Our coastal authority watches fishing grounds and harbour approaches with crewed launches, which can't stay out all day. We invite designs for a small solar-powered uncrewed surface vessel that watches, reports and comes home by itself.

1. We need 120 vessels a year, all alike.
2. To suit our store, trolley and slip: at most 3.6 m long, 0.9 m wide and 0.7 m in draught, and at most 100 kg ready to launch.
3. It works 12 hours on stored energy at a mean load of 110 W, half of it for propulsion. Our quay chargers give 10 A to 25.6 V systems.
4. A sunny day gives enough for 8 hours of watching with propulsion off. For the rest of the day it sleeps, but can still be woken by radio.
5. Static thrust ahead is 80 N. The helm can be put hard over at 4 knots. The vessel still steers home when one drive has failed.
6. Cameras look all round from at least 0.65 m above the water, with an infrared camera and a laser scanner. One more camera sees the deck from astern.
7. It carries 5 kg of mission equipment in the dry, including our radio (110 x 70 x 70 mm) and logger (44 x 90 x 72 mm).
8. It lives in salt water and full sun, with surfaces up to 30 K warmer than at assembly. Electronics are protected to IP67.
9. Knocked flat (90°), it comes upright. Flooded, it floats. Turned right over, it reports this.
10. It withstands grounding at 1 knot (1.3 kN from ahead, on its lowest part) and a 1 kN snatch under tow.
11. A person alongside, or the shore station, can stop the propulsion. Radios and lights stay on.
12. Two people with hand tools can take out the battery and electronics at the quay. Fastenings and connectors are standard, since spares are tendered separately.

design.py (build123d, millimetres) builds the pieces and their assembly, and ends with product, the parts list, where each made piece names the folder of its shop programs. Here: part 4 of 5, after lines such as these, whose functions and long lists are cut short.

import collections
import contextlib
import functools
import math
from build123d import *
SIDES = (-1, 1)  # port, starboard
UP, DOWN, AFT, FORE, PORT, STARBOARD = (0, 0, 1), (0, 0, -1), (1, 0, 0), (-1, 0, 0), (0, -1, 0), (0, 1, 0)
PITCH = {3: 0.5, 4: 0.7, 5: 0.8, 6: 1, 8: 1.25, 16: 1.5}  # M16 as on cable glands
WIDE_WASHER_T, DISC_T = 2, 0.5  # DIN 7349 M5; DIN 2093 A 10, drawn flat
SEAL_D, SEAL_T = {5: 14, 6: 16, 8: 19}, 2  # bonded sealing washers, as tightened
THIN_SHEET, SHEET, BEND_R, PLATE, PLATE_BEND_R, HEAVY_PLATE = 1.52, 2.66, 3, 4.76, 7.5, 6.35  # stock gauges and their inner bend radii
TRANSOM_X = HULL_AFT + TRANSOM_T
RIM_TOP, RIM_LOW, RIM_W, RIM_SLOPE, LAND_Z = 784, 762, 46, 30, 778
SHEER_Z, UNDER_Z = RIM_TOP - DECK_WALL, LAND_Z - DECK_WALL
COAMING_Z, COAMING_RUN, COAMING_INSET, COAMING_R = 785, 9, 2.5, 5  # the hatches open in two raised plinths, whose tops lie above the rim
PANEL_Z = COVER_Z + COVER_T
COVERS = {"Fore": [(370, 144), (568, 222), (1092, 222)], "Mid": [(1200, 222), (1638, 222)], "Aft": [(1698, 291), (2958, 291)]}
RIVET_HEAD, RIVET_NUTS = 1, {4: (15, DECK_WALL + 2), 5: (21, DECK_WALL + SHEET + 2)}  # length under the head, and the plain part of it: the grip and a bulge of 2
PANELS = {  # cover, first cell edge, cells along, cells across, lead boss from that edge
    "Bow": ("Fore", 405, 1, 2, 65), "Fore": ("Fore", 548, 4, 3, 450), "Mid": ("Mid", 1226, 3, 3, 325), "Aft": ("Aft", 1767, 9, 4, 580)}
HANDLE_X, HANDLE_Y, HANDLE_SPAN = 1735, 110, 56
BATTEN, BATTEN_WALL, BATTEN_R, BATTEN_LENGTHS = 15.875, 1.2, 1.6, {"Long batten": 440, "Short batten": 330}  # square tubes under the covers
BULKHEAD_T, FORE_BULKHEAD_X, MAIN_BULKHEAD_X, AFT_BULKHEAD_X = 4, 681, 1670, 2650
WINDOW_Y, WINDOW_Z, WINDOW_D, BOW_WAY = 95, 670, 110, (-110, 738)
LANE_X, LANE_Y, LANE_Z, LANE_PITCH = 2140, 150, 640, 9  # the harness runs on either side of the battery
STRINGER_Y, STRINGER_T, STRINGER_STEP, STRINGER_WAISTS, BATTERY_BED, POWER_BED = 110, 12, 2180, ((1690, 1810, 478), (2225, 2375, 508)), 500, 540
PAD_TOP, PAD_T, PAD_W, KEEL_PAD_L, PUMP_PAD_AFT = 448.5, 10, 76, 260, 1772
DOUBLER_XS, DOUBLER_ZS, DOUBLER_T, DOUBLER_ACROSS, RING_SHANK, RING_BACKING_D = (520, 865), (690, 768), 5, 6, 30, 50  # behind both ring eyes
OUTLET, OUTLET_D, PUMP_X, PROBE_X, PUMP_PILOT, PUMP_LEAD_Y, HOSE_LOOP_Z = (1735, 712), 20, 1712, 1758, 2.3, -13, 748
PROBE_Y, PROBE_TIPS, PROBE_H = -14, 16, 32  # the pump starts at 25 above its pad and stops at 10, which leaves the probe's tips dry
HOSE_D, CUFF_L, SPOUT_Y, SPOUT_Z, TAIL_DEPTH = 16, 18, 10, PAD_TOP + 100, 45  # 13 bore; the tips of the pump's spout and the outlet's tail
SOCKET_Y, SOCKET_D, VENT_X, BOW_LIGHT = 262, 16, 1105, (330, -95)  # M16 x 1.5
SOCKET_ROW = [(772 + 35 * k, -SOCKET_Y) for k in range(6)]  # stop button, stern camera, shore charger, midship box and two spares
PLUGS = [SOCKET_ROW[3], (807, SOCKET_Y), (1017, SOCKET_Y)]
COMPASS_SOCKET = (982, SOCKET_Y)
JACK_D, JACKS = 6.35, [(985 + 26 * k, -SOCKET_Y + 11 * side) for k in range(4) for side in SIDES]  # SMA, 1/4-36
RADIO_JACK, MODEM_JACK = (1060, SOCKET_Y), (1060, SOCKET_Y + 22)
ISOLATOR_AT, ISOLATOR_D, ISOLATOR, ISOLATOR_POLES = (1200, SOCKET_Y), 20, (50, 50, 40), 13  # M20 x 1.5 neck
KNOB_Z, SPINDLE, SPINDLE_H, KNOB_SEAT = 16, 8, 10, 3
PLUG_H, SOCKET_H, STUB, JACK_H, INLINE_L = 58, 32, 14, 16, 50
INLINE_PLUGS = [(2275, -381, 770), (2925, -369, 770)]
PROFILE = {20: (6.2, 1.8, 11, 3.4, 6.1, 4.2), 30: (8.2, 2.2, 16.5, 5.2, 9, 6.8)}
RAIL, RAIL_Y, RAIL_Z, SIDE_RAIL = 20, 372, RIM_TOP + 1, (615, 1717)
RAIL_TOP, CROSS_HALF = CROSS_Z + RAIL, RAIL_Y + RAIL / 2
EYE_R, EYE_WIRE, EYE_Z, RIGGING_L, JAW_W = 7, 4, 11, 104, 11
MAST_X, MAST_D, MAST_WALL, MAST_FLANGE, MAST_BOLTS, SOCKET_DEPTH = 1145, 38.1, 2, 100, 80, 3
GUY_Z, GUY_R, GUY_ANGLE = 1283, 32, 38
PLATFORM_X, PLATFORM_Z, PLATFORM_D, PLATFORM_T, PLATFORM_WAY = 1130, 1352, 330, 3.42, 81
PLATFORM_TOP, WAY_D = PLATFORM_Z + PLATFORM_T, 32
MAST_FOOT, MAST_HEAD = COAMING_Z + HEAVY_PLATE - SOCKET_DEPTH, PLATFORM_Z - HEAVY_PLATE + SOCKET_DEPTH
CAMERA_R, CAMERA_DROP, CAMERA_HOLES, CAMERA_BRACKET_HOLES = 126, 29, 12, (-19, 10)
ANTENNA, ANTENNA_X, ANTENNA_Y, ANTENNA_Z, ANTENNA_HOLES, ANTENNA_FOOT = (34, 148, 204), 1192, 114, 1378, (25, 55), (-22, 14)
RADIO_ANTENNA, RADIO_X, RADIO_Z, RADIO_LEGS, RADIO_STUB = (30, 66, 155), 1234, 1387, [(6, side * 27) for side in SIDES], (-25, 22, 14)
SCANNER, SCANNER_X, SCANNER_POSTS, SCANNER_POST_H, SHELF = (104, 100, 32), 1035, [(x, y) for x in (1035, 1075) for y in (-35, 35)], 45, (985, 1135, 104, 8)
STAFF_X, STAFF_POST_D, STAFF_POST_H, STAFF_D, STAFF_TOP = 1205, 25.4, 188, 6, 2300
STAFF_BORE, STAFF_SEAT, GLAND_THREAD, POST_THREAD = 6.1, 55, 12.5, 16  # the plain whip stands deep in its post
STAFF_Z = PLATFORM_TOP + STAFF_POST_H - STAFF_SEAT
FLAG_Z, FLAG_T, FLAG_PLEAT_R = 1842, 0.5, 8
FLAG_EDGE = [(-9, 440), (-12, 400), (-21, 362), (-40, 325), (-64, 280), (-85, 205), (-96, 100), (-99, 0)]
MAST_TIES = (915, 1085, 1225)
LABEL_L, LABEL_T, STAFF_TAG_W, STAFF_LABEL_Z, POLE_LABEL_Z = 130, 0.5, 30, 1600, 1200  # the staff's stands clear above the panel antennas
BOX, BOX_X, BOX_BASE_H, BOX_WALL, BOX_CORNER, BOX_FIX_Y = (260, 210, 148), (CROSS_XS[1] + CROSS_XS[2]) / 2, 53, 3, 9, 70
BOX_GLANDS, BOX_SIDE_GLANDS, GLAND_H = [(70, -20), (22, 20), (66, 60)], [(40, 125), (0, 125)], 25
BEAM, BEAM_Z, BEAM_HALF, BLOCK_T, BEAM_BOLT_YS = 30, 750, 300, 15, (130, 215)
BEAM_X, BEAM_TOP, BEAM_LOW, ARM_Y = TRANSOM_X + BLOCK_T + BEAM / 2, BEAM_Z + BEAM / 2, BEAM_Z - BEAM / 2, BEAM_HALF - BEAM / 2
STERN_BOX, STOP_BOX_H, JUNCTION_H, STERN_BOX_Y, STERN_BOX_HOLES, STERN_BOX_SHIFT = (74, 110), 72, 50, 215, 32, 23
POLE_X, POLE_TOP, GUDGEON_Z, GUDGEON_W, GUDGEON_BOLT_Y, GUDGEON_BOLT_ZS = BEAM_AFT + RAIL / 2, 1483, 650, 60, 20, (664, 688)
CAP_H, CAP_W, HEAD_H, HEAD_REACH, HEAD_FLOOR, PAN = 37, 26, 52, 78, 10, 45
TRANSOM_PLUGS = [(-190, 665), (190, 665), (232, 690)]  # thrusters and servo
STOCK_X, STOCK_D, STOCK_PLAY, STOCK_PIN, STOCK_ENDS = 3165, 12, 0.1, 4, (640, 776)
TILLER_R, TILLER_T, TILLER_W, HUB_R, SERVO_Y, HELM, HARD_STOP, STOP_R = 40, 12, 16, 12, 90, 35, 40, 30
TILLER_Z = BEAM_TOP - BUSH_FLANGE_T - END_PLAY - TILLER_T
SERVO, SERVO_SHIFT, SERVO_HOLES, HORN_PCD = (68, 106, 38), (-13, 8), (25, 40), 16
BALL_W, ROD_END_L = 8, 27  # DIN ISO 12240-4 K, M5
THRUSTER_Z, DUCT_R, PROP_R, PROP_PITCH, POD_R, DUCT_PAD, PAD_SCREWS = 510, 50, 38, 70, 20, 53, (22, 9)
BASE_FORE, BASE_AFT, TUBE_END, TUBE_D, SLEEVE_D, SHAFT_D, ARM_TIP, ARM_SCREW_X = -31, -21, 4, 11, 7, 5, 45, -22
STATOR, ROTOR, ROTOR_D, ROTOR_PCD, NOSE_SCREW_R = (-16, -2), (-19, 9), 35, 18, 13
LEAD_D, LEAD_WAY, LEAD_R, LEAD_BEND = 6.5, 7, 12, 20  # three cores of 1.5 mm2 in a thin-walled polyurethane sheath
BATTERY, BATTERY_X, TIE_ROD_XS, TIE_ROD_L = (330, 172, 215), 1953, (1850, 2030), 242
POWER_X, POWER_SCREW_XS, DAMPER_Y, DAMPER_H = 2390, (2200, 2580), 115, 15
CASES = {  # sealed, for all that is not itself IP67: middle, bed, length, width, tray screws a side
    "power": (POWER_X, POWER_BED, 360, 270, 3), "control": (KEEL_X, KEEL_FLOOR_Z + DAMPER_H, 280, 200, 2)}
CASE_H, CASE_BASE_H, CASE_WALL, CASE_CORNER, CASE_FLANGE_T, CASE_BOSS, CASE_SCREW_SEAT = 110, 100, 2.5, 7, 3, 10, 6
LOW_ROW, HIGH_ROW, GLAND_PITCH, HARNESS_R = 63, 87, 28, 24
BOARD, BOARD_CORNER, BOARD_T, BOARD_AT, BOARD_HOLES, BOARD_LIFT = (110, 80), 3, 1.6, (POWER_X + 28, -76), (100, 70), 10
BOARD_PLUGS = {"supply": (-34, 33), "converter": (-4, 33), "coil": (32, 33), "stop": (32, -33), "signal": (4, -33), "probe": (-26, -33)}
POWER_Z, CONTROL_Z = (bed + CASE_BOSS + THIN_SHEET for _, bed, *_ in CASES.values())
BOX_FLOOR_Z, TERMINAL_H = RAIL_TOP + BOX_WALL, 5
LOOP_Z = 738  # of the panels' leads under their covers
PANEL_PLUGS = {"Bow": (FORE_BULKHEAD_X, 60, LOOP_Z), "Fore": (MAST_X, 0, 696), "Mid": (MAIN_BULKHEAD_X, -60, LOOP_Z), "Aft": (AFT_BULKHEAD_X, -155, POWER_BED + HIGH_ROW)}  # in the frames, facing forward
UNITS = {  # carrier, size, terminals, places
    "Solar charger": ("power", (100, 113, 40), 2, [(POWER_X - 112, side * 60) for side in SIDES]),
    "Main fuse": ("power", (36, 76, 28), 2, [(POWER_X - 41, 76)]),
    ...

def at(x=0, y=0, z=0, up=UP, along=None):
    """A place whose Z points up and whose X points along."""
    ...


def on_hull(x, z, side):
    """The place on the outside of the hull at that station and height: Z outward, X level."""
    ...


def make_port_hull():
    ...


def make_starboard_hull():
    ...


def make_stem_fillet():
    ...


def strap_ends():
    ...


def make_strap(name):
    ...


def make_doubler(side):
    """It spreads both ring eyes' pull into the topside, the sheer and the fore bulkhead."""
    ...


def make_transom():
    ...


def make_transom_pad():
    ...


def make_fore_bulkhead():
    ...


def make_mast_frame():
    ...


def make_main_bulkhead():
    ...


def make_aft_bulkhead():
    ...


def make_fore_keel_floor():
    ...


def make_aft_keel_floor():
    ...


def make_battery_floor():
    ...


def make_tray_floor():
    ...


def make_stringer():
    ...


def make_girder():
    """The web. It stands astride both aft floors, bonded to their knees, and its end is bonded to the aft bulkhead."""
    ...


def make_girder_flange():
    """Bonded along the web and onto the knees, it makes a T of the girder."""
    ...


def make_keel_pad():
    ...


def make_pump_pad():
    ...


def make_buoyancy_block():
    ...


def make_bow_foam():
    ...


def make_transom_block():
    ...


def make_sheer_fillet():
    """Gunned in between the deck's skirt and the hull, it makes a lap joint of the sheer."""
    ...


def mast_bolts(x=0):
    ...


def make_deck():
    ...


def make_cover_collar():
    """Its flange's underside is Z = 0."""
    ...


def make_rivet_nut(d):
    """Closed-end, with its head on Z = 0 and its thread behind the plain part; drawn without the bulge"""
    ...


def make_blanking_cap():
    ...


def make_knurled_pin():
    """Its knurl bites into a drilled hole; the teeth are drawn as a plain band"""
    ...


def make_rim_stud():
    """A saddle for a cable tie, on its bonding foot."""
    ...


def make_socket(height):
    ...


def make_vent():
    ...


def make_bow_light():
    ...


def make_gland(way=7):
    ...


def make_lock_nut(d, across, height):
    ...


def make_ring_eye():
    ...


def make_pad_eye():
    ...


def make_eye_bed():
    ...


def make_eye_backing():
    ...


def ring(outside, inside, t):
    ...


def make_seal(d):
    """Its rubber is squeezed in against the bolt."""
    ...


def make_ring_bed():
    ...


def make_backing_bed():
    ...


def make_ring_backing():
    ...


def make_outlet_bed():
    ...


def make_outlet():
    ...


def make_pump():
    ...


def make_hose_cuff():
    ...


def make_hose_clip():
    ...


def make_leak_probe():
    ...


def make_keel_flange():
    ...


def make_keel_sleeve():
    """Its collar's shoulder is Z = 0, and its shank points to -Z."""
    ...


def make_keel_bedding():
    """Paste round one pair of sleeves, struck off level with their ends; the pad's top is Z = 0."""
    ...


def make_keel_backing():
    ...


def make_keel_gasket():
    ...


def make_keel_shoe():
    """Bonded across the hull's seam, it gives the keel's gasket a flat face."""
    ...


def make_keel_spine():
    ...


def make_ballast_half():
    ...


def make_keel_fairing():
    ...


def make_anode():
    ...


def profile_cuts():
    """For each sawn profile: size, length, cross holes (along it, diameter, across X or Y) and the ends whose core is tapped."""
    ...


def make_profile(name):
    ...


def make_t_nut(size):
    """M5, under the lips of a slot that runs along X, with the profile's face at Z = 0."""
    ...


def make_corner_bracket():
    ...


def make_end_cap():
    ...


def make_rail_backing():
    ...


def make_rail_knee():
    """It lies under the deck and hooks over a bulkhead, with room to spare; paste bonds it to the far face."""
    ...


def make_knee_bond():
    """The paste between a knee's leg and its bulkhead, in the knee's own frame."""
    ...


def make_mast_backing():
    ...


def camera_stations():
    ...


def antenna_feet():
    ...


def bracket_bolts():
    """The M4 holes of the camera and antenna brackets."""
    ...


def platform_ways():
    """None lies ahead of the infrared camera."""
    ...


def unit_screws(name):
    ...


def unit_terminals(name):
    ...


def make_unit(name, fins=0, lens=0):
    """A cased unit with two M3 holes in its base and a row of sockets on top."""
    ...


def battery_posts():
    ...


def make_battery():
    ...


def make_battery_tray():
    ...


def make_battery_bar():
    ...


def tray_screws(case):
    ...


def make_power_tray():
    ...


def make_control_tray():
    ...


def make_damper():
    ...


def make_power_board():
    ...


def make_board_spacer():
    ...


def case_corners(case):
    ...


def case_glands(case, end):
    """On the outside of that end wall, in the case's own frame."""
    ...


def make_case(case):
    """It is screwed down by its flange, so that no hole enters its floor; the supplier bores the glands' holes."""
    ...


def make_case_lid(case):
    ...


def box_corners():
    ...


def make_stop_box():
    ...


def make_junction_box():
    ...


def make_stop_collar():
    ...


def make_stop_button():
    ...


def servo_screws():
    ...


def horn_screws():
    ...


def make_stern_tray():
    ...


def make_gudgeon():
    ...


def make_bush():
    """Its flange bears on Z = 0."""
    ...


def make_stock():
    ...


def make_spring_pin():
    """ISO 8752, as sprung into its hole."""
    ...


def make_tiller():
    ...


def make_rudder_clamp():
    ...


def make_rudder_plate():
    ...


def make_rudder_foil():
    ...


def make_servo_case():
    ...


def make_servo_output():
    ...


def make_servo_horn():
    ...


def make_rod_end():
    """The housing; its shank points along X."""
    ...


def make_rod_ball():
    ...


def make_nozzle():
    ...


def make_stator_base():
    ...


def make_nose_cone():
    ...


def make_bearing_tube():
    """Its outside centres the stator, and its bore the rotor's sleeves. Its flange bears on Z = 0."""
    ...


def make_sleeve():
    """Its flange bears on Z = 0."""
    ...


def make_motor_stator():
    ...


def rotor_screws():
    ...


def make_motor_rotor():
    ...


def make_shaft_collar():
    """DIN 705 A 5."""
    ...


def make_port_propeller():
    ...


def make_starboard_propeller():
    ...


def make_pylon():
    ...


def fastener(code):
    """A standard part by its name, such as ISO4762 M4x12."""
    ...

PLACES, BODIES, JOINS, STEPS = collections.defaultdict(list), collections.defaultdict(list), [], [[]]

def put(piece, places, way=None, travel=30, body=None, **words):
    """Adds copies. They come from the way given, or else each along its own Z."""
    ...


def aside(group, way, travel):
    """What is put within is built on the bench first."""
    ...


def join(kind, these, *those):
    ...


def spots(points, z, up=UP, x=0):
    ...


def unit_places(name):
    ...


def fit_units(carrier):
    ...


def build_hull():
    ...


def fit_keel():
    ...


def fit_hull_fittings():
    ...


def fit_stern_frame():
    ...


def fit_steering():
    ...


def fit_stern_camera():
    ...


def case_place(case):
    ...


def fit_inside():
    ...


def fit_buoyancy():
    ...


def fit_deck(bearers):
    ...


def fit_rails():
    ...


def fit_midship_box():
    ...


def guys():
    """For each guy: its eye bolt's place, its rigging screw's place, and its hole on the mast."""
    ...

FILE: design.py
def fit_mast():
    with aside("mast", UP, 40):  # TIG fillets
        tube = put("Mast", at(MAST_X, 0, MAST_FOOT))
        join("weld", put("Mast foot", at(MAST_X, 0, COAMING_Z), DOWN), tube)
        join("weld", put("Guy plate", at(MAST_X, 0, GUY_Z), UP, 90), tube)
        join("weld", put("Mast head", at(MAST_X, 0, PLATFORM_Z - HEAVY_PLATE)), tube)
    put("Sealing washer M6", spots(mast_bolts(MAST_X), COAMING_Z + HEAVY_PLATE), travel=60)
    put("Cap screw M6x20", spots(mast_bolts(MAST_X), COAMING_Z + HEAVY_PLATE + SEAL_T), travel=80)
    with aside("masthead", UP, 80):
        platform = put("Platform", at(PLATFORM_X, 0, PLATFORM_Z))
        join("snap", put("Grommet", spots(platform_ways(), PLATFORM_Z, x=PLATFORM_X)), platform)
        for k, place in enumerate(camera_stations()):
            with aside(f"camera {k + 1}", DOWN, 30):
                put("Camera bracket", place)
                put("Mast camera", place * at(BEND_R + SHEET, 0, -CAMERA_DROP, AFT))
                put("Button screw M3x8", [place * at(BEND_R, end * CAMERA_HOLES, -CAMERA_DROP, FORE) for end in SIDES])
        put("Button screw M4x12", [place * at(z=-SHEET, up=DOWN) for place in bracket_bolts()[:8]], travel=60)
        put("Lock nut M4", [place * Pos(0, 0, PLATFORM_T) for place in bracket_bolts()[:8]])
        fit_units("hung")
        fit_units("platform")
        for side, place in zip(SIDES, antenna_feet()):
            with aside(f"antenna {side}", UP, 30):
                put("Antenna bracket", place)
                put("Panel antenna", at(ANTENNA_X, side * ANTENNA_Y, ANTENNA_Z), AFT)
                put("Button screw M4x12", [at(ANTENNA_X - PLATE, side * ANTENNA_Y, ANTENNA_Z + z, FORE) for z in ANTENNA_HOLES])
        put("Button screw M4x16", [place * Pos(0, 0, PLATE) for place in bracket_bolts()[8:]])
        put("Lock nut M4", [place * at(z=-PLATFORM_T, up=DOWN) for place in bracket_bolts()[8:]])
        put("Staff post", at(STAFF_X, 0, PLATFORM_TOP))
        put("Cap screw M6x16", at(STAFF_X, 0, PLATFORM_Z, DOWN))
        put("Radio antenna", at(RADIO_X, 0, RADIO_Z))
        put("Button screw M4x10", spots(RADIO_LEGS, PLATFORM_Z, DOWN, RADIO_X))
    put("Cap screw M6x10", spots(mast_bolts(MAST_X), PLATFORM_TOP))
    with aside("scanner", UP, 30):
        put("Scanner", at(SCANNER_X, 0, PLATFORM_TOP + SCANNER_POST_H + SHELF[3]))
        put("Scanner shelf", at(SCANNER_X, 0, PLATFORM_TOP + SCANNER_POST_H), DOWN)
        put("Spacer M4x45", spots(SCANNER_POSTS, PLATFORM_TOP), DOWN)
    put("Button screw M4x10", spots(SCANNER_POSTS, PLATFORM_Z, DOWN))
    gland = put("Staff gland", at(STAFF_X, 0, PLATFORM_TOP + STAFF_POST_H))
    with aside("flagstaff", UP, 120):
        staff = put("Flagstaff", at(STAFF_X, 0, STAFF_Z))
        join("glue", put("Staff label", at(STAFF_X, 0, STAFF_LABEL_Z), UP, STAFF_TOP - STAFF_LABEL_Z), staff)
        join("glue", put("Flag", at(STAFF_X, 0, FLAG_Z), UP, STAFF_TOP - FLAG_Z), staff)
        join("tie", put("Flag tie", at(STAFF_X, 0, FLAG_Z + FLAG_EDGE[0][1] + 3), in_place="tied"), staff)
        join("press", put("Staff cap", at(STAFF_X, 0, STAFF_TOP)), staff)
    join("clamp", gland, staff)
    join("tie", put("Mast tie", [at(MAST_X + 6, 0, z) for z in MAST_TIES], in_place="tied"), tube)


def fit_guys():
    for bolt, screw, _ in guys():
        eye = put("Guy eye", bolt)
        put("Rigging screw", screw)
        join("linked", put("Button screw M4x12", screw * at(0, JAW_W / 2, 0, STARBOARD)), eye)
    for plug in INLINE_PLUGS:
        put("Inline plug", at(*plug, AFT), PORT)


def lay_out():
    bearers = build_hull()
    fit_keel()
    fit_hull_fittings()
    fit_stern_frame()
    fit_steering()
    fit_inside()
    fit_buoyancy()
    fit_deck(bearers)
    fit_rails()
    fit_mast()
    fit_midship_box()
    fit_guys()
    fit_stern_camera()


# ---------------------------------------------------------------- cables

BLACK, RED, WHITE, GREY = "black rubber", "red plastic", "white plastic", "grey plastic"


def cable(d, finish, corners, radius=None, last="hull"):
    """A cable along straight runs between the corners, each of which is rounded."""
    points = [Vector(p) for p in corners]
    legs = [b - a for a, b in zip(points, points[1:])]
    through = [(points[0], legs[0].normalized())]
    for k, (before, after) in enumerate(zip(legs, legs[1:])):
        turn = math.radians(before.get_angle(after))
        room = min(before.length * (0.9 if k == 0 else 0.48), after.length * (0.9 if k == len(legs) - 2 else 0.48))
        tangent = min(max((radius or 5 * d) * math.tan(turn / 2), 2 * d), room)
        through += [(points[k + 1] - before.normalized() * tangent, before.normalized()), (points[k + 1] + after.normalized() * tangent, after.normalized())]
    through.append((points[-1], legs[-1].normalized()))
    return {"d": d, "finish": finish, "through": [[last if k >= len(through) - 2 else "hull", [round(v, 2) for v in p], [round(v, 4) for v in way]] for k, (p, way) in enumerate(through)]}


def terminal(name, k, copy=0):
    return (unit_places(name)[copy] * Pos(*unit_terminals(name)[k], UNITS[name][1][2] + TERMINAL_H)).position


def board_plug(name):
    return Vector(BOARD_AT[0] + BOARD_PLUGS[name][0], BOARD_AT[1] + BOARD_PLUGS[name][1], POWER_Z + BOARD_LIFT + BOARD_T)


def level(point, z):
    return Vector(Vector(point).X, Vector(point).Y, z)


def arch(d, finish, a, b, z, *via):
    """From one upright terminal to another, by way of the height z."""
    return cable(d, finish, [a, level(a, z), *via, level(b, z), b])


def link(d, finish, a, b):
    """The lowest arch between two terminals in a case."""
    return arch(d, finish, a, b, max(a.Z, b.Z) + 4.5 * d)


def way_out(case, end, k, start):
    """From an upright terminal, out by the k-th gland in that end of its case."""
    gland = case_place(case) * case_glands(case, end)[k]
    inside, outside = ((gland * Pos(0, 0, z)).position for z in (-HARNESS_R, GLAND_H + HARNESS_R))
    return [start, level(start, inside.Z), *[inside] * (abs(start.Y - inside.Y) > 0.5), outside]


def lane(side, k, start, gland, fore):
    """From a terminal in the power case out to the k-th lane beside the battery, and forward along it."""
    return [*way_out("power", FORE, gland, start), *(Vector(x, side * LANE_Y, LANE_Z + k * LANE_PITCH) for x in (LANE_X, fore))]


def harness(d, finish, corners):
    return cable(d, finish, corners, HARNESS_R)


def down_to(way, end):
    """A way that goes on at its height, and turns onto an upright terminal."""
    return [*way, level(end, Vector(way[-1]).Z), end]


def window(side, dy, dz):
    """Forward through the mast frame."""
    return [(x, side * WINDOW_Y + dy, WINDOW_Z + dz) for x in (MAST_X + 50, MAST_X - 50)]


def under_deck(point, reach=STUB):
    return (*point, 730), (*point, LAND_Z - reach)


def to_deck(d, finish, start, gland, way, socket, reach=STUB):
    """From a terminal in the control case to the underside of a deck fitting."""
    return harness(d, finish, [*way_out("control", FORE, gland, start), *way, *under_deck(socket, reach)])


def panel_tail(panel):
    """The back of a panel's socket."""
    return Vector(PANEL_PLUGS[panel]) + Vector(STUB - BULKHEAD_T / 2, 0)


def panel_lead(panel, *loop):
    """From the potted exit, round a loop of 400 or more to its plug, so that the cover can be raised and the plug reached."""
    boss, tip = Vector(PANELS[panel][1] + PANELS[panel][4], 0, PANEL_Z - STUB), Vector(PANEL_PLUGS[panel]) - Vector(BULKHEAD_T / 2 + PLUG_H, 0)
    return cable(6, BLACK, [boss, level(boss, LOOP_Z), *loop, (loop[-1][0], tip.Y, tip.Z), tip], 20)


def panel_cables():
    """The three forward sockets are in series."""
    bow, fore, mid, aft = map(panel_tail, PANELS)
    pole, z, charger = Vector(0, 3), LOOP_Z, way_out("power", AFT, 1, terminal("Solar charger", 1))
    return [
        panel_lead("Bow", (470, -70, z), (390, -70, z), (390, 110, z), (540, 110, z)), panel_lead("Fore", (790, 0, z)), panel_lead("Mid", (1330, 0, z)),
        panel_lead("Aft", (2140, 0, z), (2140, 0, 690), (2545, aft.Y, 690)),
        cable(6, BLACK, [bow, bow + Vector(120, 0), *window(1, -30, 25)[::-1], (MAST_X + 50, pole.Y, fore.Z), fore + pole], 20),
        cable(6, BLACK, [fore - pole, fore - pole + Vector(90, 0), (1290, -63, 680), (1725, -63, 680), (1725, -63, mid.Z), mid - pole], 20),
        harness(6, BLACK, [*lane(1, 0, terminal("Solar charger", 1, 1), 11, 1760), (1760, mid.Y + pole.Y, mid.Z), mid + pole]),
        harness(6, BLACK, [*charger[:-1], (aft.X + 45, charger[-1].Y, aft.Z), aft + Vector(45, 0), aft])]


def from_battery(finish, side, gland, end):
    post = Vector(BATTERY_X, 0, BATTERY_BED + SHEET + BATTERY[2] + 10) + Vector(battery_posts()[side > 0])
    way = way_out("power", FORE, gland, end)
    return harness(5, finish, [*way, (way[-1].X, post.Y, 756), level(post, 756), post])


def to_isolator(start, gland, k, end):
    pole = Vector(ISOLATOR_AT[0] + end * ISOLATOR_POLES, ISOLATOR_AT[1], UNDER_Z - ISOLATOR[2] - TERMINAL_H)
    return harness(5, RED, down_to(lane(1, k, start, gland, pole.X), pole))


def to_transom(d, finish, start, gland, plug):
    """Through the aft bulkhead and under the stern's foam, to the back of a transom connector."""
    way = way_out("power", AFT, gland, start)
    return harness(d, finish, [*way[:-1], way[-1] + Vector(110, 0), (2900, *plug), (TRANSOM_X - STUB, *plug)])


def power_cables():
    charge, bus, fuses, contactor = (functools.partial(terminal, name) for name in ("Charge bar", "Bus bar", "Drive fuses", "Contactor"))
    port, starboard = (functools.partial(terminal, "Speed controller", copy=copy) for copy in (0, 1))
    pump, probe = Vector(PUMP_X, PUMP_LEAD_Y, PAD_TOP + 80 + TERMINAL_H), Vector(PROBE_X, PROBE_Y, PAD_TOP + PROBE_H + TERMINAL_H)
    outlet = [(on_hull(*OUTLET, 1) * Pos(0, 0, -depth)).position for depth in (110, TAIL_DEPTH)]
    return [
        from_battery(RED, 1, 8, terminal("Main fuse", 1)), from_battery(BLACK, -1, 4, charge(2)), link(5, RED, terminal("Main fuse", 0), charge(7)),
        link(7, GREY, terminal("Solar charger", 0), charge(3)), link(7, GREY, terminal("Solar charger", 0, 1), charge(5)),
        harness(4, BLACK, down_to(lane(-1, 0, charge(0), 0, PUMP_X), pump)),
        harness(7, GREY, [*lane(-1, 2, charge(1), 2, 1260), *window(-1, -22, 4), *under_deck(SOCKET_ROW[2])]),
        to_isolator(charge(6), 6, 5, 1), to_isolator(bus(4), 9, 4, -1), link(5, BLACK, charge(4), bus(1)),
        link(6, GREY, bus(0), board_plug("supply")), link(5, RED, bus(2), contactor(1)), link(5, RED, contactor(2), fuses(2)),
        link(5, BLACK, bus(3), fuses(3)), link(7, GREY, fuses(0), port(1)), link(7, GREY, fuses(4), starboard(3)),
        link(4, BLACK, board_plug("coil"), contactor(0)), arch(6, GREY, board_plug("converter"), terminal("Converter", 0), POWER_BED + CASE_BASE_H),
        link(4, GREY, port(0), starboard(2)), link(4, GREY, starboard(0), fuses(1)),
        harness(4, BLACK, down_to(lane(-1, 4, board_plug("probe"), 5, PROBE_X), probe)),
        to_transom(LEAD_D, BLACK, port(2), 0, TRANSOM_PLUGS[0]), to_transom(LEAD_D, BLACK, starboard(1), 2, TRANSOM_PLUGS[1]), to_transom(6, GREY, fuses(5), 3, TRANSOM_PLUGS[2]),
        cable(HOSE_D, "clear", [(PUMP_X, SPOUT_Y, SPOUT_Z), (PUMP_X, SPOUT_Y, HOSE_LOOP_Z), *outlet], 50)]


def between_cases(d, finish, side, k, start, power_gland, control_gland, end):
    return harness(d, finish, [*lane(side, k, start, power_gland, MAIN_BULKHEAD_X - 25), *way_out("control", AFT, control_gland, end)[::-1]])


def control_cables():
    pilot, switch, computer, router, converter = (functools.partial(terminal, name) for name in ("Autopilot", "Network switch", "Vision computer", "Router", "Converter"))
    return [
        between_cases(5, GREY, -1, 3, board_plug("signal"), 3, 0, pilot(6)), between_cases(4, GREY, -1, 5, terminal("Speed controller", 3), 7, 1, pilot(3)),
        between_cases(4, RED, 1, 3, converter(1), 10, 2, computer(2)), between_cases(4, RED, 1, 2, converter(2), 12, 3, switch(6)),
        between_cases(4, RED, 1, 1, converter(3), 13, 4, router(3)),
        link(4, GREY, pilot(2), computer(1)), link(4, GREY, computer(0), switch(0)), link(4, GREY, router(0), switch(5)),
        link(3, BLACK, terminal("Receiver", 0), pilot(1)), arch(4, GREY, terminal("Modem", 0), pilot(4), CONTROL_Z + 84),
        harness(4, BLACK, [*lane(-1, 1, board_plug("stop"), 1, 1260), *window(-1, 5, 15), *under_deck(SOCKET_ROW[0])]),
        to_deck(5, GREY, switch(1), 0, window(-1, -36, 26), SOCKET_ROW[1]), to_deck(5, GREY, switch(2), 2, window(-1, -8, 20), PLUGS[0]),
        to_deck(6, GREY, switch(3), 4, window(1, 10, 5), PLUGS[1]), to_deck(5, RED, switch(4), 6, window(1, 20, 18), PLUGS[2]),
        *(to_deck(4, BLACK, router(k), 1 + 2 * k, window(-1, 0, 25 + 10 * k), JACKS[2 + 2 * k], 10) for k in (1, 2)),
        to_deck(4, BLACK, pilot(0), 7, window(1, 0, 35), COMPASS_SOCKET),
        to_deck(4, BLACK, terminal("Modem", 1), 8, window(1, 42, 12), MODEM_JACK, 10), to_deck(4, BLACK, terminal("Receiver", 1), 9, window(1, 35, 30), RADIO_JACK, 10),
        to_deck(4, BLACK, pilot(5), 1, [*window(-1, 25, 15), (760, *BOW_WAY), (620, *BOW_WAY), (400, *BOW_WAY)], BOW_LIGHT)]


def stern_cables():
    """From the transom's plugs to the thrusters and the servo."""
    tips, cables = [Vector(TRANSOM_X + PLUG_H, y, z) for y, z in TRANSOM_PLUGS], []
    for side, tip in zip(SIDES, tips):
        aft, rise, y, z = tip.X + 25, BEAM_X + BASE_FORE - LEAD_BEND - 2, side * ARM_Y, THRUSTER_Z + LEAD_R
        corners = [tip, (aft, tip.Y, tip.Z), (aft, side * 235, 610), (3000, side * 235, 600), (rise, y, 590), (rise, y, z), (BEAM_X + STATOR[0], y, z)]
        cables.append(cable(LEAD_D, BLACK, corners, LEAD_BEND))
    servo = Vector(STOCK_X + SERVO_SHIFT[0] + SERVO[0] / 2 + 10, SERVO_Y + 30, BEAM_TOP + SHEET + SERVO[2] / 2)
    return cables + [cable(6, GREY, [tips[2], tips[2] + Vector(30, 0), (3255, 215, 700), (3255, servo.Y, servo.Z), servo], 50)]

def deck_cables():
    top, cables = LAND_Z + SOCKET_H, []
    stop = Vector(BEAM_X + STERN_BOX_SHIFT + STERN_BOX[0] / 2 + 12, -STERN_BOX_Y, BEAM_TOP + BEAM + 18)
    junction = Vector(POLE_X, STERN_BOX_Y - STERN_BOX[1] / 2 - 12, BEAM_TOP + 18)
    runs = [([(1740, -330, 790), (1800, -381, 790), (1900, -381, 768), (2050, -382, 762), (2180, -381, 770)],
             [(2380, -381, 770), (2620, -376, 756), (2860, -368, 788), (2990, -360, 790), (3050, -300, 786), (3135, -255, 792), (3135, stop.Y, stop.Z), stop]),
            ([(1730, -342, 797), (1790, -388, 790), (1950, -382, 776), (2270, -381, 758), (2480, -376, 770), (2700, -375, 762), (2840, -369, 770)],
             [(3010, -369, 770), (3063, -315, 780), (3063, -150, junction.Z), junction + Vector(20, 0, 0)])]
    for k, (socket, plug, (fore, aft)) in enumerate(zip(SOCKET_ROW, INLINE_PLUGS, runs)):
        y, z = -306 - 8 * k, 790 + 7 * k
        cables.append(cable(5, BLACK, [(*socket, top), (*socket, top + 38), (socket[0] + 45, y + 8, top + 20), (socket[0] + 85, y, z), (1670, y, z), *fore, (plug[0] - INLINE_L / 2, *plug[1:])], 40))
        cables.append(cable(5, BLACK, [(plug[0] + INLINE_L / 2, *plug[1:]), *aft], 40))
    camera = Vector(POLE_X - HEAD_REACH - 18, 0, POLE_TOP + CAP_H + HEAD_H)
    cables.append(cable(4, WHITE, [junction, (POLE_X, 13, junction.Z), (POLE_X, 13, 1458), (3092, 24, 1530), (3096, 24, 1400), (3058, 20, 1400), (3068, 20, 1520), (3020, 20, 1562), (2990, 12, 1594), level(camera, 1594), camera], 30, "stern camera"))
    lid, plug_top = RAIL_TOP + BOX[2], LAND_Z + PLUG_H
    first, second, third = (Vector(BOX_X + x, y, lid) for x, y in BOX_GLANDS)
    pack = [terminal("Payload pack", k) for k in (2, 1)]
    logger = [terminal("Logger", k) for k in (1, 0)]
    (side_y, side_z), (link_y, _) = ((y, RAIL_TOP + z) for y, z in BOX_SIDE_GLANDS)
    uplink, stub = terminal("Payload pack", 0), Vector(PLATFORM_X + PLATFORM_WAY, 2 * ANTENNA_Y - PLATFORM_WAY, ANTENNA_Z - 12)
    cables += [
        cable(6, WHITE, [pack[1], level(pack[1], 925), level(first, 950), level(first, 1068), (1585, -45, 1068), (1585, -85, 930), (1510, -122, 868), (1380, -124, 838), (1200, -130, 838), (980, -225, 905), (*PLUGS[0], 905), (*PLUGS[0], plug_top)], 70),
        cable(4, BLACK, [logger[1], level(logger[1], 932), level(second, 932), level(second, 1060), level(third, 1060), level(third, 935), level(pack[0], 935), pack[0]], 25),
        cable(6, RED, [logger[0], level(logger[0], side_z), (1305, side_y, side_z), (1185, side_y, side_z), (1225, 110, 806), (1090, 230, 820), (*PLUGS[2], 895), (*PLUGS[2], plug_top)], 26),
        cable(4, BLACK, [uplink, level(uplink, side_z), (1330, link_y, side_z), (1205, link_y, side_z), (1184, 40, 1240), level(stub, 1290), stub], 18)]
    return cables


def mast_cables():
    hub, low = [terminal("Mast hub", k) for k in range(7)], 1268
    cables = [cable(8, BLACK, [(*PLUGS[1], LAND_Z + PLUG_H), (*PLUGS[1], 895), (900, 240, 885), (1040, 170, 811), (1170, 90, 806), (MAST_X + 24, 0, 816), (MAST_X + 24, 0, 1255), level(hub[5], 1255), hub[5]], 32)]
    for side, jack in zip(SIDES, JACKS[4::2]):
        stub = Vector(PLATFORM_X + PLATFORM_WAY, side * PLATFORM_WAY, ANTENNA_Z - 12)
        around = [(1100, -70, 804), (1110, 42, 804), (MAST_X + 21, 42, 804)] if side > 0 else [(1150, -62, 806)]
        cables.append(cable(5, BLACK, [(*jack, LAND_Z + JACK_H), (*jack, 872 + 6 * side), *around, (MAST_X + 21, side * 9, 822), (MAST_X + 21, side * 9, 1240), level(stub, 1262), stub], 22))
    for place, socket, via in zip(camera_stations(), (6, 4, 0, 2), ([], [], [], [(1100, 0, low)])):
        back, corner = ((place * Pos(x, 0, -CAMERA_DROP - 10)).position for x in (BEND_R + SHEET, -18))
        cables.append(cable(4, BLACK, [hub[socket], level(hub[socket], low), *via, level(corner, low), corner, back]))
    scanner = Vector(SCANNER_X + SCANNER[0] / 2 + 20, 22, PLATFORM_TOP + SCANNER_POST_H + SHELF[3] + SCANNER[2] / 2)
    way, compass = Vector(PLATFORM_X - PLATFORM_WAY, PLATFORM_WAY), terminal("Compass", 0)
    second, third, radio = way + Vector(-6, 3), way + Vector(3, -6), Vector(RADIO_X, 0, RADIO_Z) + Vector(RADIO_STUB)
    spare = Vector(PLATFORM_X + PLATFORM_WAY, PLATFORM_WAY - 2 * ANTENNA_Y, ANTENNA_Z - 12)  # the port antenna's second socket
    return cables + [
        arch(4, BLACK, hub[3], terminal("Thermal camera", 0), low + 6, (1108, 0, low + 6)),
        cable(4, BLACK, [hub[1], level(hub[1], low), level(way, low), level(way, 1385), (1150, 75, 1395), (1150, scanner.Y, scanner.Z), scanner]),
        cable(3, BLACK, [(*COMPASS_SOCKET, LAND_Z + SOCKET_H), (*COMPASS_SOCKET, 850), (1050, 200, 822), (MAST_X + 27, 70, 820), (MAST_X + 27, 7, 835), (MAST_X + 27, 7, 1240), (1150, 52, 1247),
                         level(second, 1247), level(second, 1396), (compass.X, 60, 1396), level(compass, 1396), compass]),
        cable(3, BLACK, [(*MODEM_JACK, LAND_Z + JACK_H), (*MODEM_JACK, 832), (1130, 160, 816), (MAST_X + 36, 50, 816), (MAST_X + 27, -7, 830), (MAST_X + 27, -7, 1235), level(spare, 1275), spare]),
        cable(3, BLACK, [(*RADIO_JACK, LAND_Z + JACK_H), (*RADIO_JACK, 825), (1120, 150, 812), (MAST_X + 19, 50, 812), (MAST_X + 19, 15, 830), (MAST_X + 19, 15, 1240), (1150, 45, 1254),
                         level(third, 1254), level(third, 1378), (1150, radio.Y, 1378), radio - Vector(25, 0), radio]),
        *(cable(2, "stainless steel", [(screw * Pos(0, 0, RIGGING_L)).position, eye]) for _, screw, eye in guys())]  # the guys, without their swaged loops


# ---------------------------------------------------------------- what each piece is

ANODISED, STAINLESS, NAVY, WHITE_ASA, BLACK_PLASTIC = "aluminium", "stainless steel", "#10306e paint", "#f2f2ee plastic", "black plastic"
MADE = {  # material and finish: pieces
    ("ASA", NAVY): ["Port hull", "Starboard hull", "Transom", "Keel shoe"],
    ("ASA", WHITE_ASA): ["Deck", "Transom pad", "Transom block", "Fore bulkhead", "Mast frame", "Main bulkhead", "Aft bulkhead", "Fore keel floor", "Aft keel floor",
                         "Battery floor", "Tray floor", "Stringer", "Hatch girder", "Girder flange", "Port doubler", "Starboard doubler", "Keel pad", "Pump pad", *strap_ends(), "Scanner shelf"],
    ("ASA", "#dcdee0 plastic"): [f"{cover} cover" for cover in COVERS],
    ("foam", "black foam"): [f"{cover} gasket" for cover in COVERS],
    ("rubber EPDM", BLACK): ["Keel gasket", "Eye bed", "Ring bed", "Backing bed", "Outlet bed"],
    ("stainless steel 316", STAINLESS): ["Keel flange", "Keel spine", "Keel sleeve", "Ring backing", "Keel backing", "Rudder stock"],
    ("cast iron", "#3a2226 paint"): ["Ballast half"],
    ("PA12", "#3a2226 paint"): ["Keel fairing", "Rudder foil"],
    ("PA12", "#1c46b4 plastic"): ["Nozzle"],
    ("PA12", BLACK_PLASTIC): ["Stator base", "Nose cone", "Port propeller", "Starboard propeller", "Pylon", "Pole cap", "Camera arm"],
    ("aluminium 6063-T6", ANODISED): [*profile_cuts(), "Mast", *BATTEN_LENGTHS],
    ("aluminium 6061-T6", ANODISED): ["Tiller", "Rudder clamp", "Rudder plate", "Rail post", "Bearing tube"],
    ("aluminium 5052-H32", ANODISED): ["Mast foot", "Mast head", "Mast backing", "Guy plate", "Platform", "Camera bracket", "Antenna bracket", "Stern tray", "Gudgeon",
                                       "Servo horn", "Battery tray", "Battery bar", "Power tray", "Control tray", "Rail knee", "Rail backing", "Eye backing"],
    ("acetal (POM)", WHITE): ["Stock bush", "Sleeve bearing", "Staff post"],
    ("fabric", "#e8141e fabric"): ["Flag"],
    ("FR4", "green plastic"): ["Power board"]}
STANDARD = {
    **{f"Cap screw M{size}": f"ISO4762 M{size}" for size in "3x10 3x12 4x10 5x16 5x35 5x40 5x60 5x65 5x70 6x10 6x12 6x16 6x20 6x25 8x30 8x50 8x70 8x75".split()},
    **{f"Button screw M{size}": f"ISO7380 M{size}" for size in "3x6 3x8 4x8 4x10 4x12 4x16 4x20 5x8 5x10 5x25".split()},
    **{f"Tapping screw {size}": f"TAPPING {size}" for size in ("2.9x9.5", "2.9x13")},
    **{f"Lock nut M{d}": f"ISO10511 M{d}" for d in (4, 5, 6, 8)}, **{f"Washer M{d}": f"ISO7089 M{d}" for d in (5, 8)},
    **{f"Insert M{size}": f"INSERT M{size}" for size in ("3x5", "4x8", "5x10")},
    "Set screw M3x3": "ISO4026 M3x3", "Nut M5": "ISO4032 M5", "Thin nut M5": "ISO4035 M5",
    "Stud M5x70": "ROD M5x70", "Link rod M5x55": "ROD M5x55", "Tie rod M5x242": "ROD M5x242"}


def thread(d, start, way, length, male=False, pitch=None):
    return {"male": male, "d": d, "pitch": pitch or PITCH[d], "from": list(start), "to": list(Vector(start) + Vector(way) * length)}


def planned_threads():
    """Where a fine thread screws into a made piece."""
    return {"Staff post": [thread(SOCKET_D, (0, 0, STAFF_POST_H), DOWN, GLAND_THREAD), thread(6, (0, 0, 0), UP, POST_THREAD)]}


def bought(name, finish, material, grams, *threads):
    return {"bought": name, "finish": finish, "material": material, "grams": grams, **({"threads": list(threads)} if threads else {})}


def unit(piece, name, finish, grams):
    return {piece: bought(name, finish, "PC", grams, *(thread(3, (x, y, 0), UP, 8) for x, y in unit_screws(piece)))}


def bought_pieces():
    steel, tail = (STAINLESS, "stainless steel 316"), thread(SOCKET_D, (0, 0, 0), DOWN, STUB, True, 1.5)
    nylon, motor = (BLACK_PLASTIC, "PA6"), "flooded outer-rotor brushless motor 24 V 200 W 0.4 N m, three-phase, potted"
    servo, stop, rod_end = "sealed steering servo 24 V 20 W, 200:1 gearbox, absolute output encoder, CAN, IP68", "emergency stop station, 40 mm red head, 1 NC, IP67", "rod end DIN ISO 12240-4 K M5 female, stainless"
    isolator = "battery isolator switch 48 V 100 A, panel mount, IP67"
    box_feet = [thread(5, (0, end * STERN_BOX_HOLES, 0), UP, 10) for end in SIDES]
    pieces = {
        "Ring eye": bought("eye bolt M8 with round base", *steel, 60, thread(8, (0, 0, 0), DOWN, RING_SHANK, True)),
        "Pad eye": bought("pad eye 40 x 60 with four holes", *steel, 76),
        "Guy eye": bought("eye bolt M5, short shank", *steel, 8, thread(5, (0, 0, 0), DOWN, 5.5, True)),
        "Knurled pin": bought("knurled pin for plastics 3 x 12, knurl 3.2", *steel, 0.7),
        "Spring pin": bought("spring pin ISO 8752 4 x 24", STAINLESS, "stainless spring steel 301", 1.4),
        "Bilge outlet": bought("skin fitting M20 with 13 mm hose tail and check valve", *nylon, 14, thread(OUTLET_D, (0, 0, 0), DOWN, 22, True, 1.5)),
        "Lock nut M20": bought("plastic lock nut M20 x 1.5", *nylon, 3, thread(OUTLET_D, (0, 0, 0), UP, 7, pitch=1.5)),
        "Lock nut M16": bought("plastic lock nut M16 x 1.5", *nylon, 1, thread(SOCKET_D, (0, 0, 0), UP, 5, pitch=1.5)),
        "Cable gland": bought("cable gland M16 x 1.5, IP68", *nylon, 7, thread(SOCKET_D, (0, 0, 0), DOWN, 10, True, 1.5)),
        "Deck plug": bought("circular bulkhead connector M16, IP68, with straight plug", *nylon, 32, tail),
        "Transom plug": bought("circular bulkhead connector M16, five poles of 16 A, IP68, with keyed straight plug", *nylon, 32, tail),
        "Panel plug": bought("circular bulkhead connector M16, two poles of 16 A, IP68, with keyed straight plug", *nylon, 28, tail),
        "Staff gland": bought("cable gland M16 x 1.5, whose clamp cage grips 4 to 8 mm", *nylon, 7, thread(SOCKET_D, (0, 0, 0), DOWN, 10, True)),
        "Flagstaff": bought("glass-fibre whip, pultruded rod 6 mm", "#d8dad8 plastic", "PBT-GF30", 44),
        "Blanking cap": bought("bond-on blanking cap 40 mm", "#e6e2d8 plastic", "ASA", 6),
        "Rim stud": bought("bond-on cable tie saddle 30 x 13", "#c8c8c4 plastic", "PA6", 0.7),
        **{name: bought("two-part methacrylate resin, thickened to a bonding paste", WHITE, "resin", grams) for name, grams in (("Sheer fillet", 620), ("Stem fillet", 250), ("Keel bedding", 12), ("Knee bond", 3))},
        "Deck socket": bought("circular bulkhead connector M16, IP68, short", *nylon, 22, tail),
        "Vent": bought("membrane vent M16, IP68", *nylon, 20, tail),
        "Bow light": bought("LED navigation light 5 V 1 W, IP68", BLACK_PLASTIC, "PC", 35, tail),
        "Coaxial jack": bought("SMA bulkhead jack, IP68, with cap", "brass", "brass C360", 7, thread(JACK_D, (0, 0, 0), DOWN, 10, True, 0.706)),
        "Jack nut": bought("SMA nut 1/4-36", "brass", "brass C360", 1, thread(JACK_D, (0, 0, 0), UP, 2.5, pitch=0.706)),
        "Inline plug": bought("inline cable connector, IP68", *nylon, 12),
        "Cover handle": bought("bow handle, 56 centres, M4", WHITE, "PA6", 7, *(thread(4, (0, end * HANDLE_SPAN / 2, 0), UP, 8) for end in SIDES)),
        **{f"Rivet nut M{d}": bought(f"closed-end rivet nut M{d} x {length}, flat head", *steel, grams, thread(d, (0, 0, -plain), DOWN, length - plain - 1.5))
           for (d, (length, plain)), grams in zip(RIVET_NUTS.items(), (2.2, 3.8))},
        "Cover collar": bought("flanged spacer sleeve 6 x 4.3 x 6, flange 14", *steel, 2),
        "Spacer M3x10": bought("hexagon spacer M3 x 10, female", *steel, 1.5, thread(3, (0, 0, 0), UP, BOARD_LIFT)),
        "Buoyancy block": bought("closed-cell polyethylene buoyancy block 400 x 140 x 110, 30 kg/m3", "#cfe0ee foam", "foam", 185),
        "Bow foam": bought("two-part polyurethane pouring resin, rises to a rigid closed-cell foam of 35 kg/m3", "#e8dca8 plastic", "resin", 1260),
        "Hose cuff": bought("end cuff of a 13 mm bilge hose", BLACK, "rubber EPDM", 2),
        "Hose clip": bought("worm-drive hose clip DIN 3017, 12 to 20", *steel, 12),
        "Grommet": bought("open grommet for a 32 hole", BLACK, "rubber EPDM", 3),
        "Disc spring": bought("disc spring DIN 2093 A 10, 325 N at 0.19 mm", STAINLESS, "stainless spring steel 301", 0.2),
        **{f"Sealing washer M{d}": bought(f"stainless sealing washer M{d} with bonded EPDM", *steel, d / 4) for d in SEAL_D},
        "Anode": bought("aluminium alloy disc anode 44 mm", "grey paint", "aluminium A356", 30),
        "Bilge pump": bought("automatic submersible bilge pump 24 V 25 W", WHITE, "ABS", 250),
        "Leak probe": bought("leak probe, two electrodes", BLACK_PLASTIC, "ABS", 9),
        "Corner bracket": bought("die-cast corner bracket for slot profile, 20 wide", ANODISED, "aluminium A380", 10),
        "End cap": bought("end cap for 30 series slot profile", *nylon, 3),
        "Wide washer M5": bought("heavy washer DIN 7349 M5", *steel, 2.5),
        "Rigging screw": bought("rigging screw M4, jaw and eye", *steel, 28, thread(4, (0, -JAW_W / 2, 0), STARBOARD, (JAW_W - EYE_WIRE - 0.2) / 2)),
        "Mast camera": bought("network camera 12 V 2 W, IP68", BLACK_PLASTIC, "PC", 85, *(thread(3, (end * CAMERA_HOLES, 0, 0), UP, 7) for end in SIDES)),
        "Stern camera": bought("wide-angle network camera 12 V 3 W, IP68", BLACK_PLASTIC, "PC", 150, thread(5, (0, 0, 0), FORE, 9)),
        "Marker": bought("self-adhesive reflective marker", "#d8eca0 plastic", "acrylic", 10),
        "Panel antenna": bought("two-port wideband panel antenna, IP67", WHITE, "ASA", 340, *(thread(4, (0, 0, z), AFT, 9) for z in ANTENNA_HOLES)),
        "Radio antenna": bought("2.4 GHz panel antenna on two legs, IP67", WHITE, "ASA", 110, *(thread(4, (x, y, PLATFORM_TOP - RADIO_Z), UP, 9) for x, y in RADIO_LEGS)),
        "Scanner": bought("solid-state lidar scanner 12 V 7 W, IP67", BLACK_PLASTIC, "PC", 420, *(thread(4, (x - SCANNER_X, y, 0), UP, 9) for x, y in SCANNER_POSTS)),
        "Spacer M4x45": bought("hexagon spacer M4 x 45, male and female", *steel, 16, thread(4, (0, 0, 0), UP, 10), thread(4, (0, 0, SCANNER_POST_H), UP, SHELF[3] + 7, True)),
        "Staff cap": bought("push-on end cap 6 mm", BLACK, "rubber EPDM", 1),
        "Staff label": bought("polyester tag 30 x 130 with sleeve for a 6 mm rod, printed 'No handhold' on both sides in 14 mm letters, UV stable", "yellow plastic", "PET", 7),
        "Pole label": bought("polyester sleeve 20 x 26 x 130, printed 'No handhold' on all four sides in 14 mm letters, UV stable", "yellow plastic", "PET", 8),
        **{name: bought("cable tie, UV stable", WHITE, "PA6", 1) for name in ("Mast tie", "Pole tie", "Flag tie", "Pack tie")},
        "Battery": bought("LiFePO4 battery 25.6 V 60 Ah with BMS protection and thermistor", "dark grey plastic", "ABS", 13500),
        "Damper": bought("rubber bobbin damper 15 x 15, M4", BLACK, "rubber NR", 7, thread(4, (0, 0, 0), DOWN, 7, True), thread(4, (0, 0, DAMPER_H), DOWN, 7)),
        "Box base": bought("enclosure base 260 x 210, IP67", WHITE, "PC", 370, *(thread(4, (x, y, BOX_BASE_H), DOWN, 12) for x, y in box_corners())),
        "Box cover": bought("clear enclosure cover 260 x 210 with gasket", "clear", "PC", 520),
        "Stop box": bought(stop, WHITE, "PC", 190, *box_feet), "Stop collar": bought(stop, "yellow plastic", "PC", 6), "Stop button": bought(stop, RED, "PC", 30),
        "Junction box": bought("cable junction box, IP67", "#c4d6d0 plastic", "PC", 150, *box_feet),
        "Servo case": bought(servo, "white paint", "aluminium 6061-T6", 520, *(thread(4, (x, y, 0), UP, 9) for x, y in servo_screws())),
        "Servo output": bought(servo, *steel, 55, *(thread(3, (x, y, TILLER_Z + HEAVY_PLATE - BEAM_TOP - SHEET), UP, 8) for x, y in horn_screws())),
        "Rod end": bought(rod_end, *steel, 13, thread(5, (ROD_END_L, 0, 0), FORE, 12)), "Rod end ball": bought(rod_end, *steel, 4),
        "Motor stator": bought(motor, "copper", "electrical steel M270-35A", 52),
        "Motor rotor": bought(motor, *steel, 68, *(thread(3, (ROTOR[1], y, z), FORE, 3.8) for y, z in rotor_screws())),
        "Shaft collar": bought("shaft collar DIN 705 A 5", *steel, 3, thread(3, (-3, 0, 5), DOWN, 2.5)),
        **unit("Main fuse", "fuse holder with 40 A 58 V fuse", BLACK_PLASTIC, 60),
        "Isolator": bought(isolator, *nylon, 160, thread(ISOLATOR_D, (0, 0, 0), UP, KNOB_Z, True, 1.5), thread(4, (0, 0, KNOB_Z + SPINDLE_H), DOWN, SPINDLE_H)),
        "Isolator knob": bought(isolator, RED, "PA6", 20),
        **unit("Solar charger", "MPPT solar charge controller 75 V 10 A, step-up and step-down, for 25.6 V", "#1e78c8 plastic", 480),
        **unit("Charge bar", "two-pole bus bar 32 V 100 A with four blade fuses", BLACK_PLASTIC, 120),
        **unit("Bus bar", "two-pole bus bar 32 V 100 A with two blade fuses", BLACK_PLASTIC, 95),
        **unit("Drive fuses", "terminal block for supply and CAN, with blade fuses of 15, 15 and 3 A", BLACK_PLASTIC, 70),
        **unit("Contactor", "DC contactor 50 A, coil 24 V 3 W", BLACK_PLASTIC, 190),
        **unit("Converter", "DC converter 24 V to 12 V 6 A", ANODISED, 280),
        **unit("Speed controller", "sensorless brushless motor driver 36 V 30 A, CAN", "#1c46b4 paint", 75),
        **unit("Vision computer", "vision computer 12 V 12 W, fanless", "dark grey paint", 520),
        **unit("Router", "LTE router 12 V 3 W", ANODISED, 190),
        **unit("Network switch", "Ethernet switch 12 V 2 W with power over its ports", "dark grey paint", 190),
        **unit("Autopilot", "autopilot 5 V 2 W with inertial sensor", BLACK_PLASTIC, 70),
        **unit("Receiver", "radio control receiver 5 V 0.3 W", BLACK_PLASTIC, 12),
        **unit("Modem", "LTE-M telemetry modem 5 V 0.5 W, with a built-in second antenna", BLACK_PLASTIC, 28),
        **unit("Payload pack", "payload radio 12 V 3 W", "dark grey plastic", 450),
        **unit("Logger", "data logger 12 V 1 W", WHITE, 200),
        **unit("Compass", "compass and GNSS receiver 5 V 0.3 W, IP67", "#c8e4ec plastic", 22),
        **unit("Thermal camera", "infrared camera 12 V 2 W, IP67", BLACK_PLASTIC, 230),
        **unit("Mast hub", "sensor hub 12 V 1 W, IP67", BLACK_PLASTIC, 210)}
    for (case, (_, _, length, width, _)), base, lid in zip(CASES.items(), (630, 455), (285, 170)):
        pieces[f"{case.title()} case"] = bought(f"flanged enclosure base {length} x {width}, IP67", GREY, "ABS", base, *(thread(4, (x, y, CASE_BASE_H), DOWN, 12) for x, y in case_corners(case)),
                                                *(thread(4, (x, y, CASE_BOSS), DOWN, CASE_BOSS - CASE_WALL) for x, y in tray_screws(case)))
        pieces[f"{case.title()} lid"] = bought(f"enclosure cover {length} x {width} with gasket, IP67", GREY, "ABS", lid)
    for size in PROFILE:
        pieces[f"T-nut {size}"] = bought(f"T-slot nut M5 for {size} series slot profile", *steel, size / 8, thread(5, (0, 0, 0.8 - PROFILE[size][1]), DOWN, size / 7 + 1.4))
    for panel, (_, _, along, across_, _) in PANELS.items():
        name = f"flexible solar panel, {along * across_} cells, {3.3 * along * across_:.0f} W, with bypass diode and potted leads"
        pieces[f"{panel} panel"] = bought(name, WHITE, "PET", 36 * along * across_)
        pieces[f"{panel} cells"] = bought(name, "#27345a plastic", "PET", 8 * along * across_)
    return pieces


def water_ways():
    """Through each duct, and out by the bilge outlet."""
    ducts = [{"of": "water", "bar": 0.1, "in": [BEAM_X - 30, side * ARM_Y, THRUSTER_Z - 30], "out": [BEAM_X + 30, side * ARM_Y, THRUSTER_Z - 30], "bore": 8} for side in SIDES]
    tail, mouth = ([round(v, 1) for v in (on_hull(*OUTLET, 1) * Pos(0, 0, z)).position] for z in (-40, 4))
    return [*ducts, {"of": "water", "bar": 0.3, "in": tail, "out": mouth, "bore": 8}]


def copies(piece, shape=None):
    return [place * (shape or fastener(STANDARD[piece])) for place in PLACES[piece]]


if __name__ == "__main__":
    lay_out()
    assembly = Compound(children=[
        *copies("Starboard hull", make_starboard_hull()),  # Starboard hull
        *copies("Port hull", make_port_hull()),  # Port hull
        *copies("Stem fillet", make_stem_fillet()),  # Stem fillet
        *copies("Fore strap", make_strap("Fore strap")),  # Fore strap
        *copies("Aft strap", make_strap("Aft strap")),  # Aft strap
        *copies("Transom pad", make_transom_pad()),  # Transom pad
        *copies("Transom", make_transom()),  # Transom
        *copies("Transom block", make_transom_block()),  # Transom block
        *copies("Keel pad", make_keel_pad()),  # Keel pad
        *copies("Pump pad", make_pump_pad()),  # Pump pad
        *copies("Keel shoe", make_keel_shoe()),  # Keel shoe
        *copies("Fore bulkhead", make_fore_bulkhead()),  # Fore bulkhead
        *copies("Mast frame", make_mast_frame()),  # Mast frame
        *copies("Main bulkhead", make_main_bulkhead()),  # Main bulkhead
        *copies("Aft bulkhead", make_aft_bulkhead()),  # Aft bulkhead
        *copies("Battery floor", make_battery_floor()),  # Battery floor
        *copies("Tray floor", make_tray_floor()),  # Tray floor
        *copies("Fore keel floor", make_fore_keel_floor()),  # Fore keel floor
        *copies("Aft keel floor", make_aft_keel_floor()),  # Aft keel floor
        *copies("Stringer", make_stringer()),  # Stringer
        *copies("Hatch girder", make_girder()),  # Hatch girder
        *copies("Girder flange", make_girder_flange()),  # Girder flange
        *copies("Port doubler", make_doubler(-1)),  # Port doubler
        *copies("Starboard doubler", make_doubler(1)),  # Starboard doubler
        *copies("Keel sleeve", make_keel_sleeve()),  # Keel sleeve
        *copies("Keel bedding", make_keel_bedding()),  # Keel bedding
        *copies("Keel backing", make_keel_backing()),  # Keel backing
        *copies("Keel flange", make_keel_flange()),  # Keel flange
        *copies("Keel spine", make_keel_spine()),  # Keel spine
        *copies("Keel fairing", make_keel_fairing()),  # Keel fairing
        *copies("Ballast half", make_ballast_half()),  # Ballast half
        *copies("Anode", make_anode()),  # Anode
        *copies("Keel gasket", make_keel_gasket()),  # Keel gasket
        *copies("Sealing washer M8", make_seal(8)),  # Sealing washer M8
        *copies("Ring bed", make_ring_bed()),  # Ring bed
        *copies("Ring eye", make_ring_eye()),  # Ring eye
        *copies("Backing bed", make_backing_bed()),  # Backing bed
        *copies("Ring backing", make_ring_backing()),  # Ring backing
        *copies("Eye bed", make_eye_bed()),  # Eye bed
        *copies("Pad eye", make_pad_eye()),  # Pad eye
        *copies("Eye backing", make_eye_backing()),  # Eye backing
        *copies("Outlet bed", make_outlet_bed()),  # Outlet bed
        *copies("Bilge outlet", make_outlet()),  # Bilge outlet
        *copies("Lock nut M20", make_lock_nut(OUTLET_D, 27, 7)),  # Lock nut M20
        *copies("Cable gland", make_gland()),  # Cable gland
        *copies("Transom plug", make_socket(PLUG_H)),  # Transom plug
        *copies("Panel plug", make_socket(PLUG_H)),  # Panel plug
        *copies("Lock nut M16", make_lock_nut(SOCKET_D, 21, 5)),  # Lock nut M16
        *copies("Stern beam", make_profile("Stern beam")),  # Stern beam
        *copies("T-nut 30", make_t_nut(BEAM)),  # T-nut 30
        *copies("End cap", make_end_cap()),  # End cap
        *copies("Strut", make_profile("Strut")),  # Strut
        *copies("Pylon", make_pylon()),  # Pylon
        *copies("Nozzle", make_nozzle()),  # Nozzle
        *copies("Stator base", make_stator_base()),  # Stator base
        *copies("Bearing tube", make_bearing_tube()),  # Bearing tube
        *copies("Sleeve bearing", make_sleeve()),  # Sleeve bearing
        *copies("Motor stator", make_motor_stator()),  # Motor stator
        *copies("Motor rotor", make_motor_rotor()),  # Motor rotor
        *copies("Shaft collar", make_shaft_collar()),  # Shaft collar
        *copies("Port propeller", make_port_propeller()),  # Port propeller
        *copies("Nose cone", make_nose_cone()),  # Nose cone
        *copies("Stern arm", make_profile("Stern arm")),  # Stern arm
        *copies("Corner bracket", make_corner_bracket()),  # Corner bracket
        *copies("Starboard propeller", make_starboard_propeller()),  # Starboard propeller
        *copies("Box riser", make_profile("Box riser")),  # Box riser
        *copies("Stop box", make_stop_box()),  # Stop box
        *copies("Stop collar", make_stop_collar()),  # Stop collar
        *copies("Stop button", make_stop_button()),  # Stop button
        *copies("Junction box", make_junction_box()),  # Junction box
        *copies("Wide washer M5", ring(15, 5.3, WIDE_WASHER_T)),  # Wide washer M5
        *copies("Gudgeon", make_gudgeon()),  # Gudgeon
        *copies("Sealing washer M6", make_seal(6)),  # Sealing washer M6
        *copies("Stern pole", make_profile("Stern pole")),  # Stern pole
        *copies("T-nut 20", make_t_nut(RAIL)),  # T-nut 20
        *copies("Stern tray", make_stern_tray()),  # Stern tray
        *copies("Stock bush", make_bush()),  # Stock bush
        *copies("Servo case", make_servo_case()),  # Servo case
        *copies("Servo output", make_servo_output()),  # Servo output
        *copies("Servo horn", make_servo_horn()),  # Servo horn
        *copies("Tiller", make_tiller()),  # Tiller
        *copies("Rudder plate", make_rudder_plate()),  # Rudder plate
        *copies("Rudder foil", make_rudder_foil()),  # Rudder foil
        *copies("Rudder clamp", make_rudder_clamp()),  # Rudder clamp
        *copies("Rudder stock", make_stock()),  # Rudder stock
        *copies("Spring pin", make_spring_pin()),  # Spring pin
        *copies("Knurled pin", make_knurled_pin()),  # Knurled pin
        *copies("Rod end", make_rod_end()),  # Rod end
        *copies("Rod end ball", make_rod_ball()),  # Rod end ball
        *copies("Bilge pump", make_pump()),  # Bilge pump
        *copies("Leak probe", make_leak_probe()),  # Leak probe
        *copies("Hose cuff", make_hose_cuff()),  # Hose cuff
        *copies("Hose clip", make_hose_clip()),  # Hose clip
        *copies("Battery tray", make_battery_tray()),  # Battery tray
        *copies("Battery", make_battery()),  # Battery
        *copies("Battery bar", make_battery_bar()),  # Battery bar
        *copies("Power tray", make_power_tray()),  # Power tray
        *copies("Power board", make_power_board()),  # Power board
        *copies("Spacer M3x10", make_board_spacer()),  # Spacer M3x10
        *copies("Power case", make_case("power")),  # Power case
        *copies("Power lid", make_case_lid("power")),  # Power lid
        *copies("Charge bar", make_unit("Charge bar")),  # Charge bar
        *copies("Main fuse", make_unit("Main fuse")),  # Main fuse
        *copies("Solar charger", make_unit("Solar charger")),  # Solar charger
        *copies("Bus bar", make_unit("Bus bar")),  # Bus bar
        *copies("Contactor", make_unit("Contactor")),  # Contactor
        *copies("Converter", make_unit("Converter", fins=9)),  # Converter
        *copies("Speed controller", make_unit("Speed controller", fins=9)),  # Speed controller
        *copies("Drive fuses", make_unit("Drive fuses")),  # Drive fuses
        *copies("Damper", make_damper()),  # Damper
        *copies("Control case", make_case("control")),  # Control case
        *copies("Control lid", make_case_lid("control")),  # Control lid
        *copies("Control tray", make_control_tray()),  # Control tray
        *copies("Vision computer", make_unit("Vision computer", fins=12)),  # Vision computer
        *copies("Router", make_unit("Router")),  # Router
        *copies("Network switch", make_unit("Network switch")),  # Network switch
        *copies("Autopilot", make_unit("Autopilot")),  # Autopilot
        *copies("Receiver", make_unit("Receiver")),  # Receiver
        *copies("Modem", make_unit("Modem")),  # Modem
        *copies("Bow foam", make_bow_foam()),  # Bow foam
        *copies("Buoyancy block", make_buoyancy_block()),  # Buoyancy block
        *copies("Deck", make_deck()),  # Deck
        *copies("Mast backing", make_mast_backing()),  # Mast backing
        *copies("Rail knee", make_rail_knee()),  # Rail knee
        *copies("Knee bond", make_knee_bond()),  # Knee bond
        *copies("Rail backing", make_rail_backing()),  # Rail backing
        *copies("Sheer fillet", make_sheer_fillet()),  # Sheer fillet

        *copies("Blanking cap", make_blanking_cap()),  # Blanking cap
        *copies("Rim stud", make_rim_stud()),  # Rim stud
        *copies("Rivet nut M4", make_rivet_nut(4)),  # Rivet nut M4
        *copies("Rivet nut M5", make_rivet_nut(5)),  # Rivet nut M5
        *copies("Cover collar", make_cover_collar()),  # Cover collar
        *copies("Deck plug", make_socket(PLUG_H)),  # Deck plug
        *copies("Deck socket", make_socket(SOCKET_H)),  # Deck socket
        *copies("Vent", make_vent()),  # Vent
        *copies("Bow light", make_bow_light()),  # Bow light
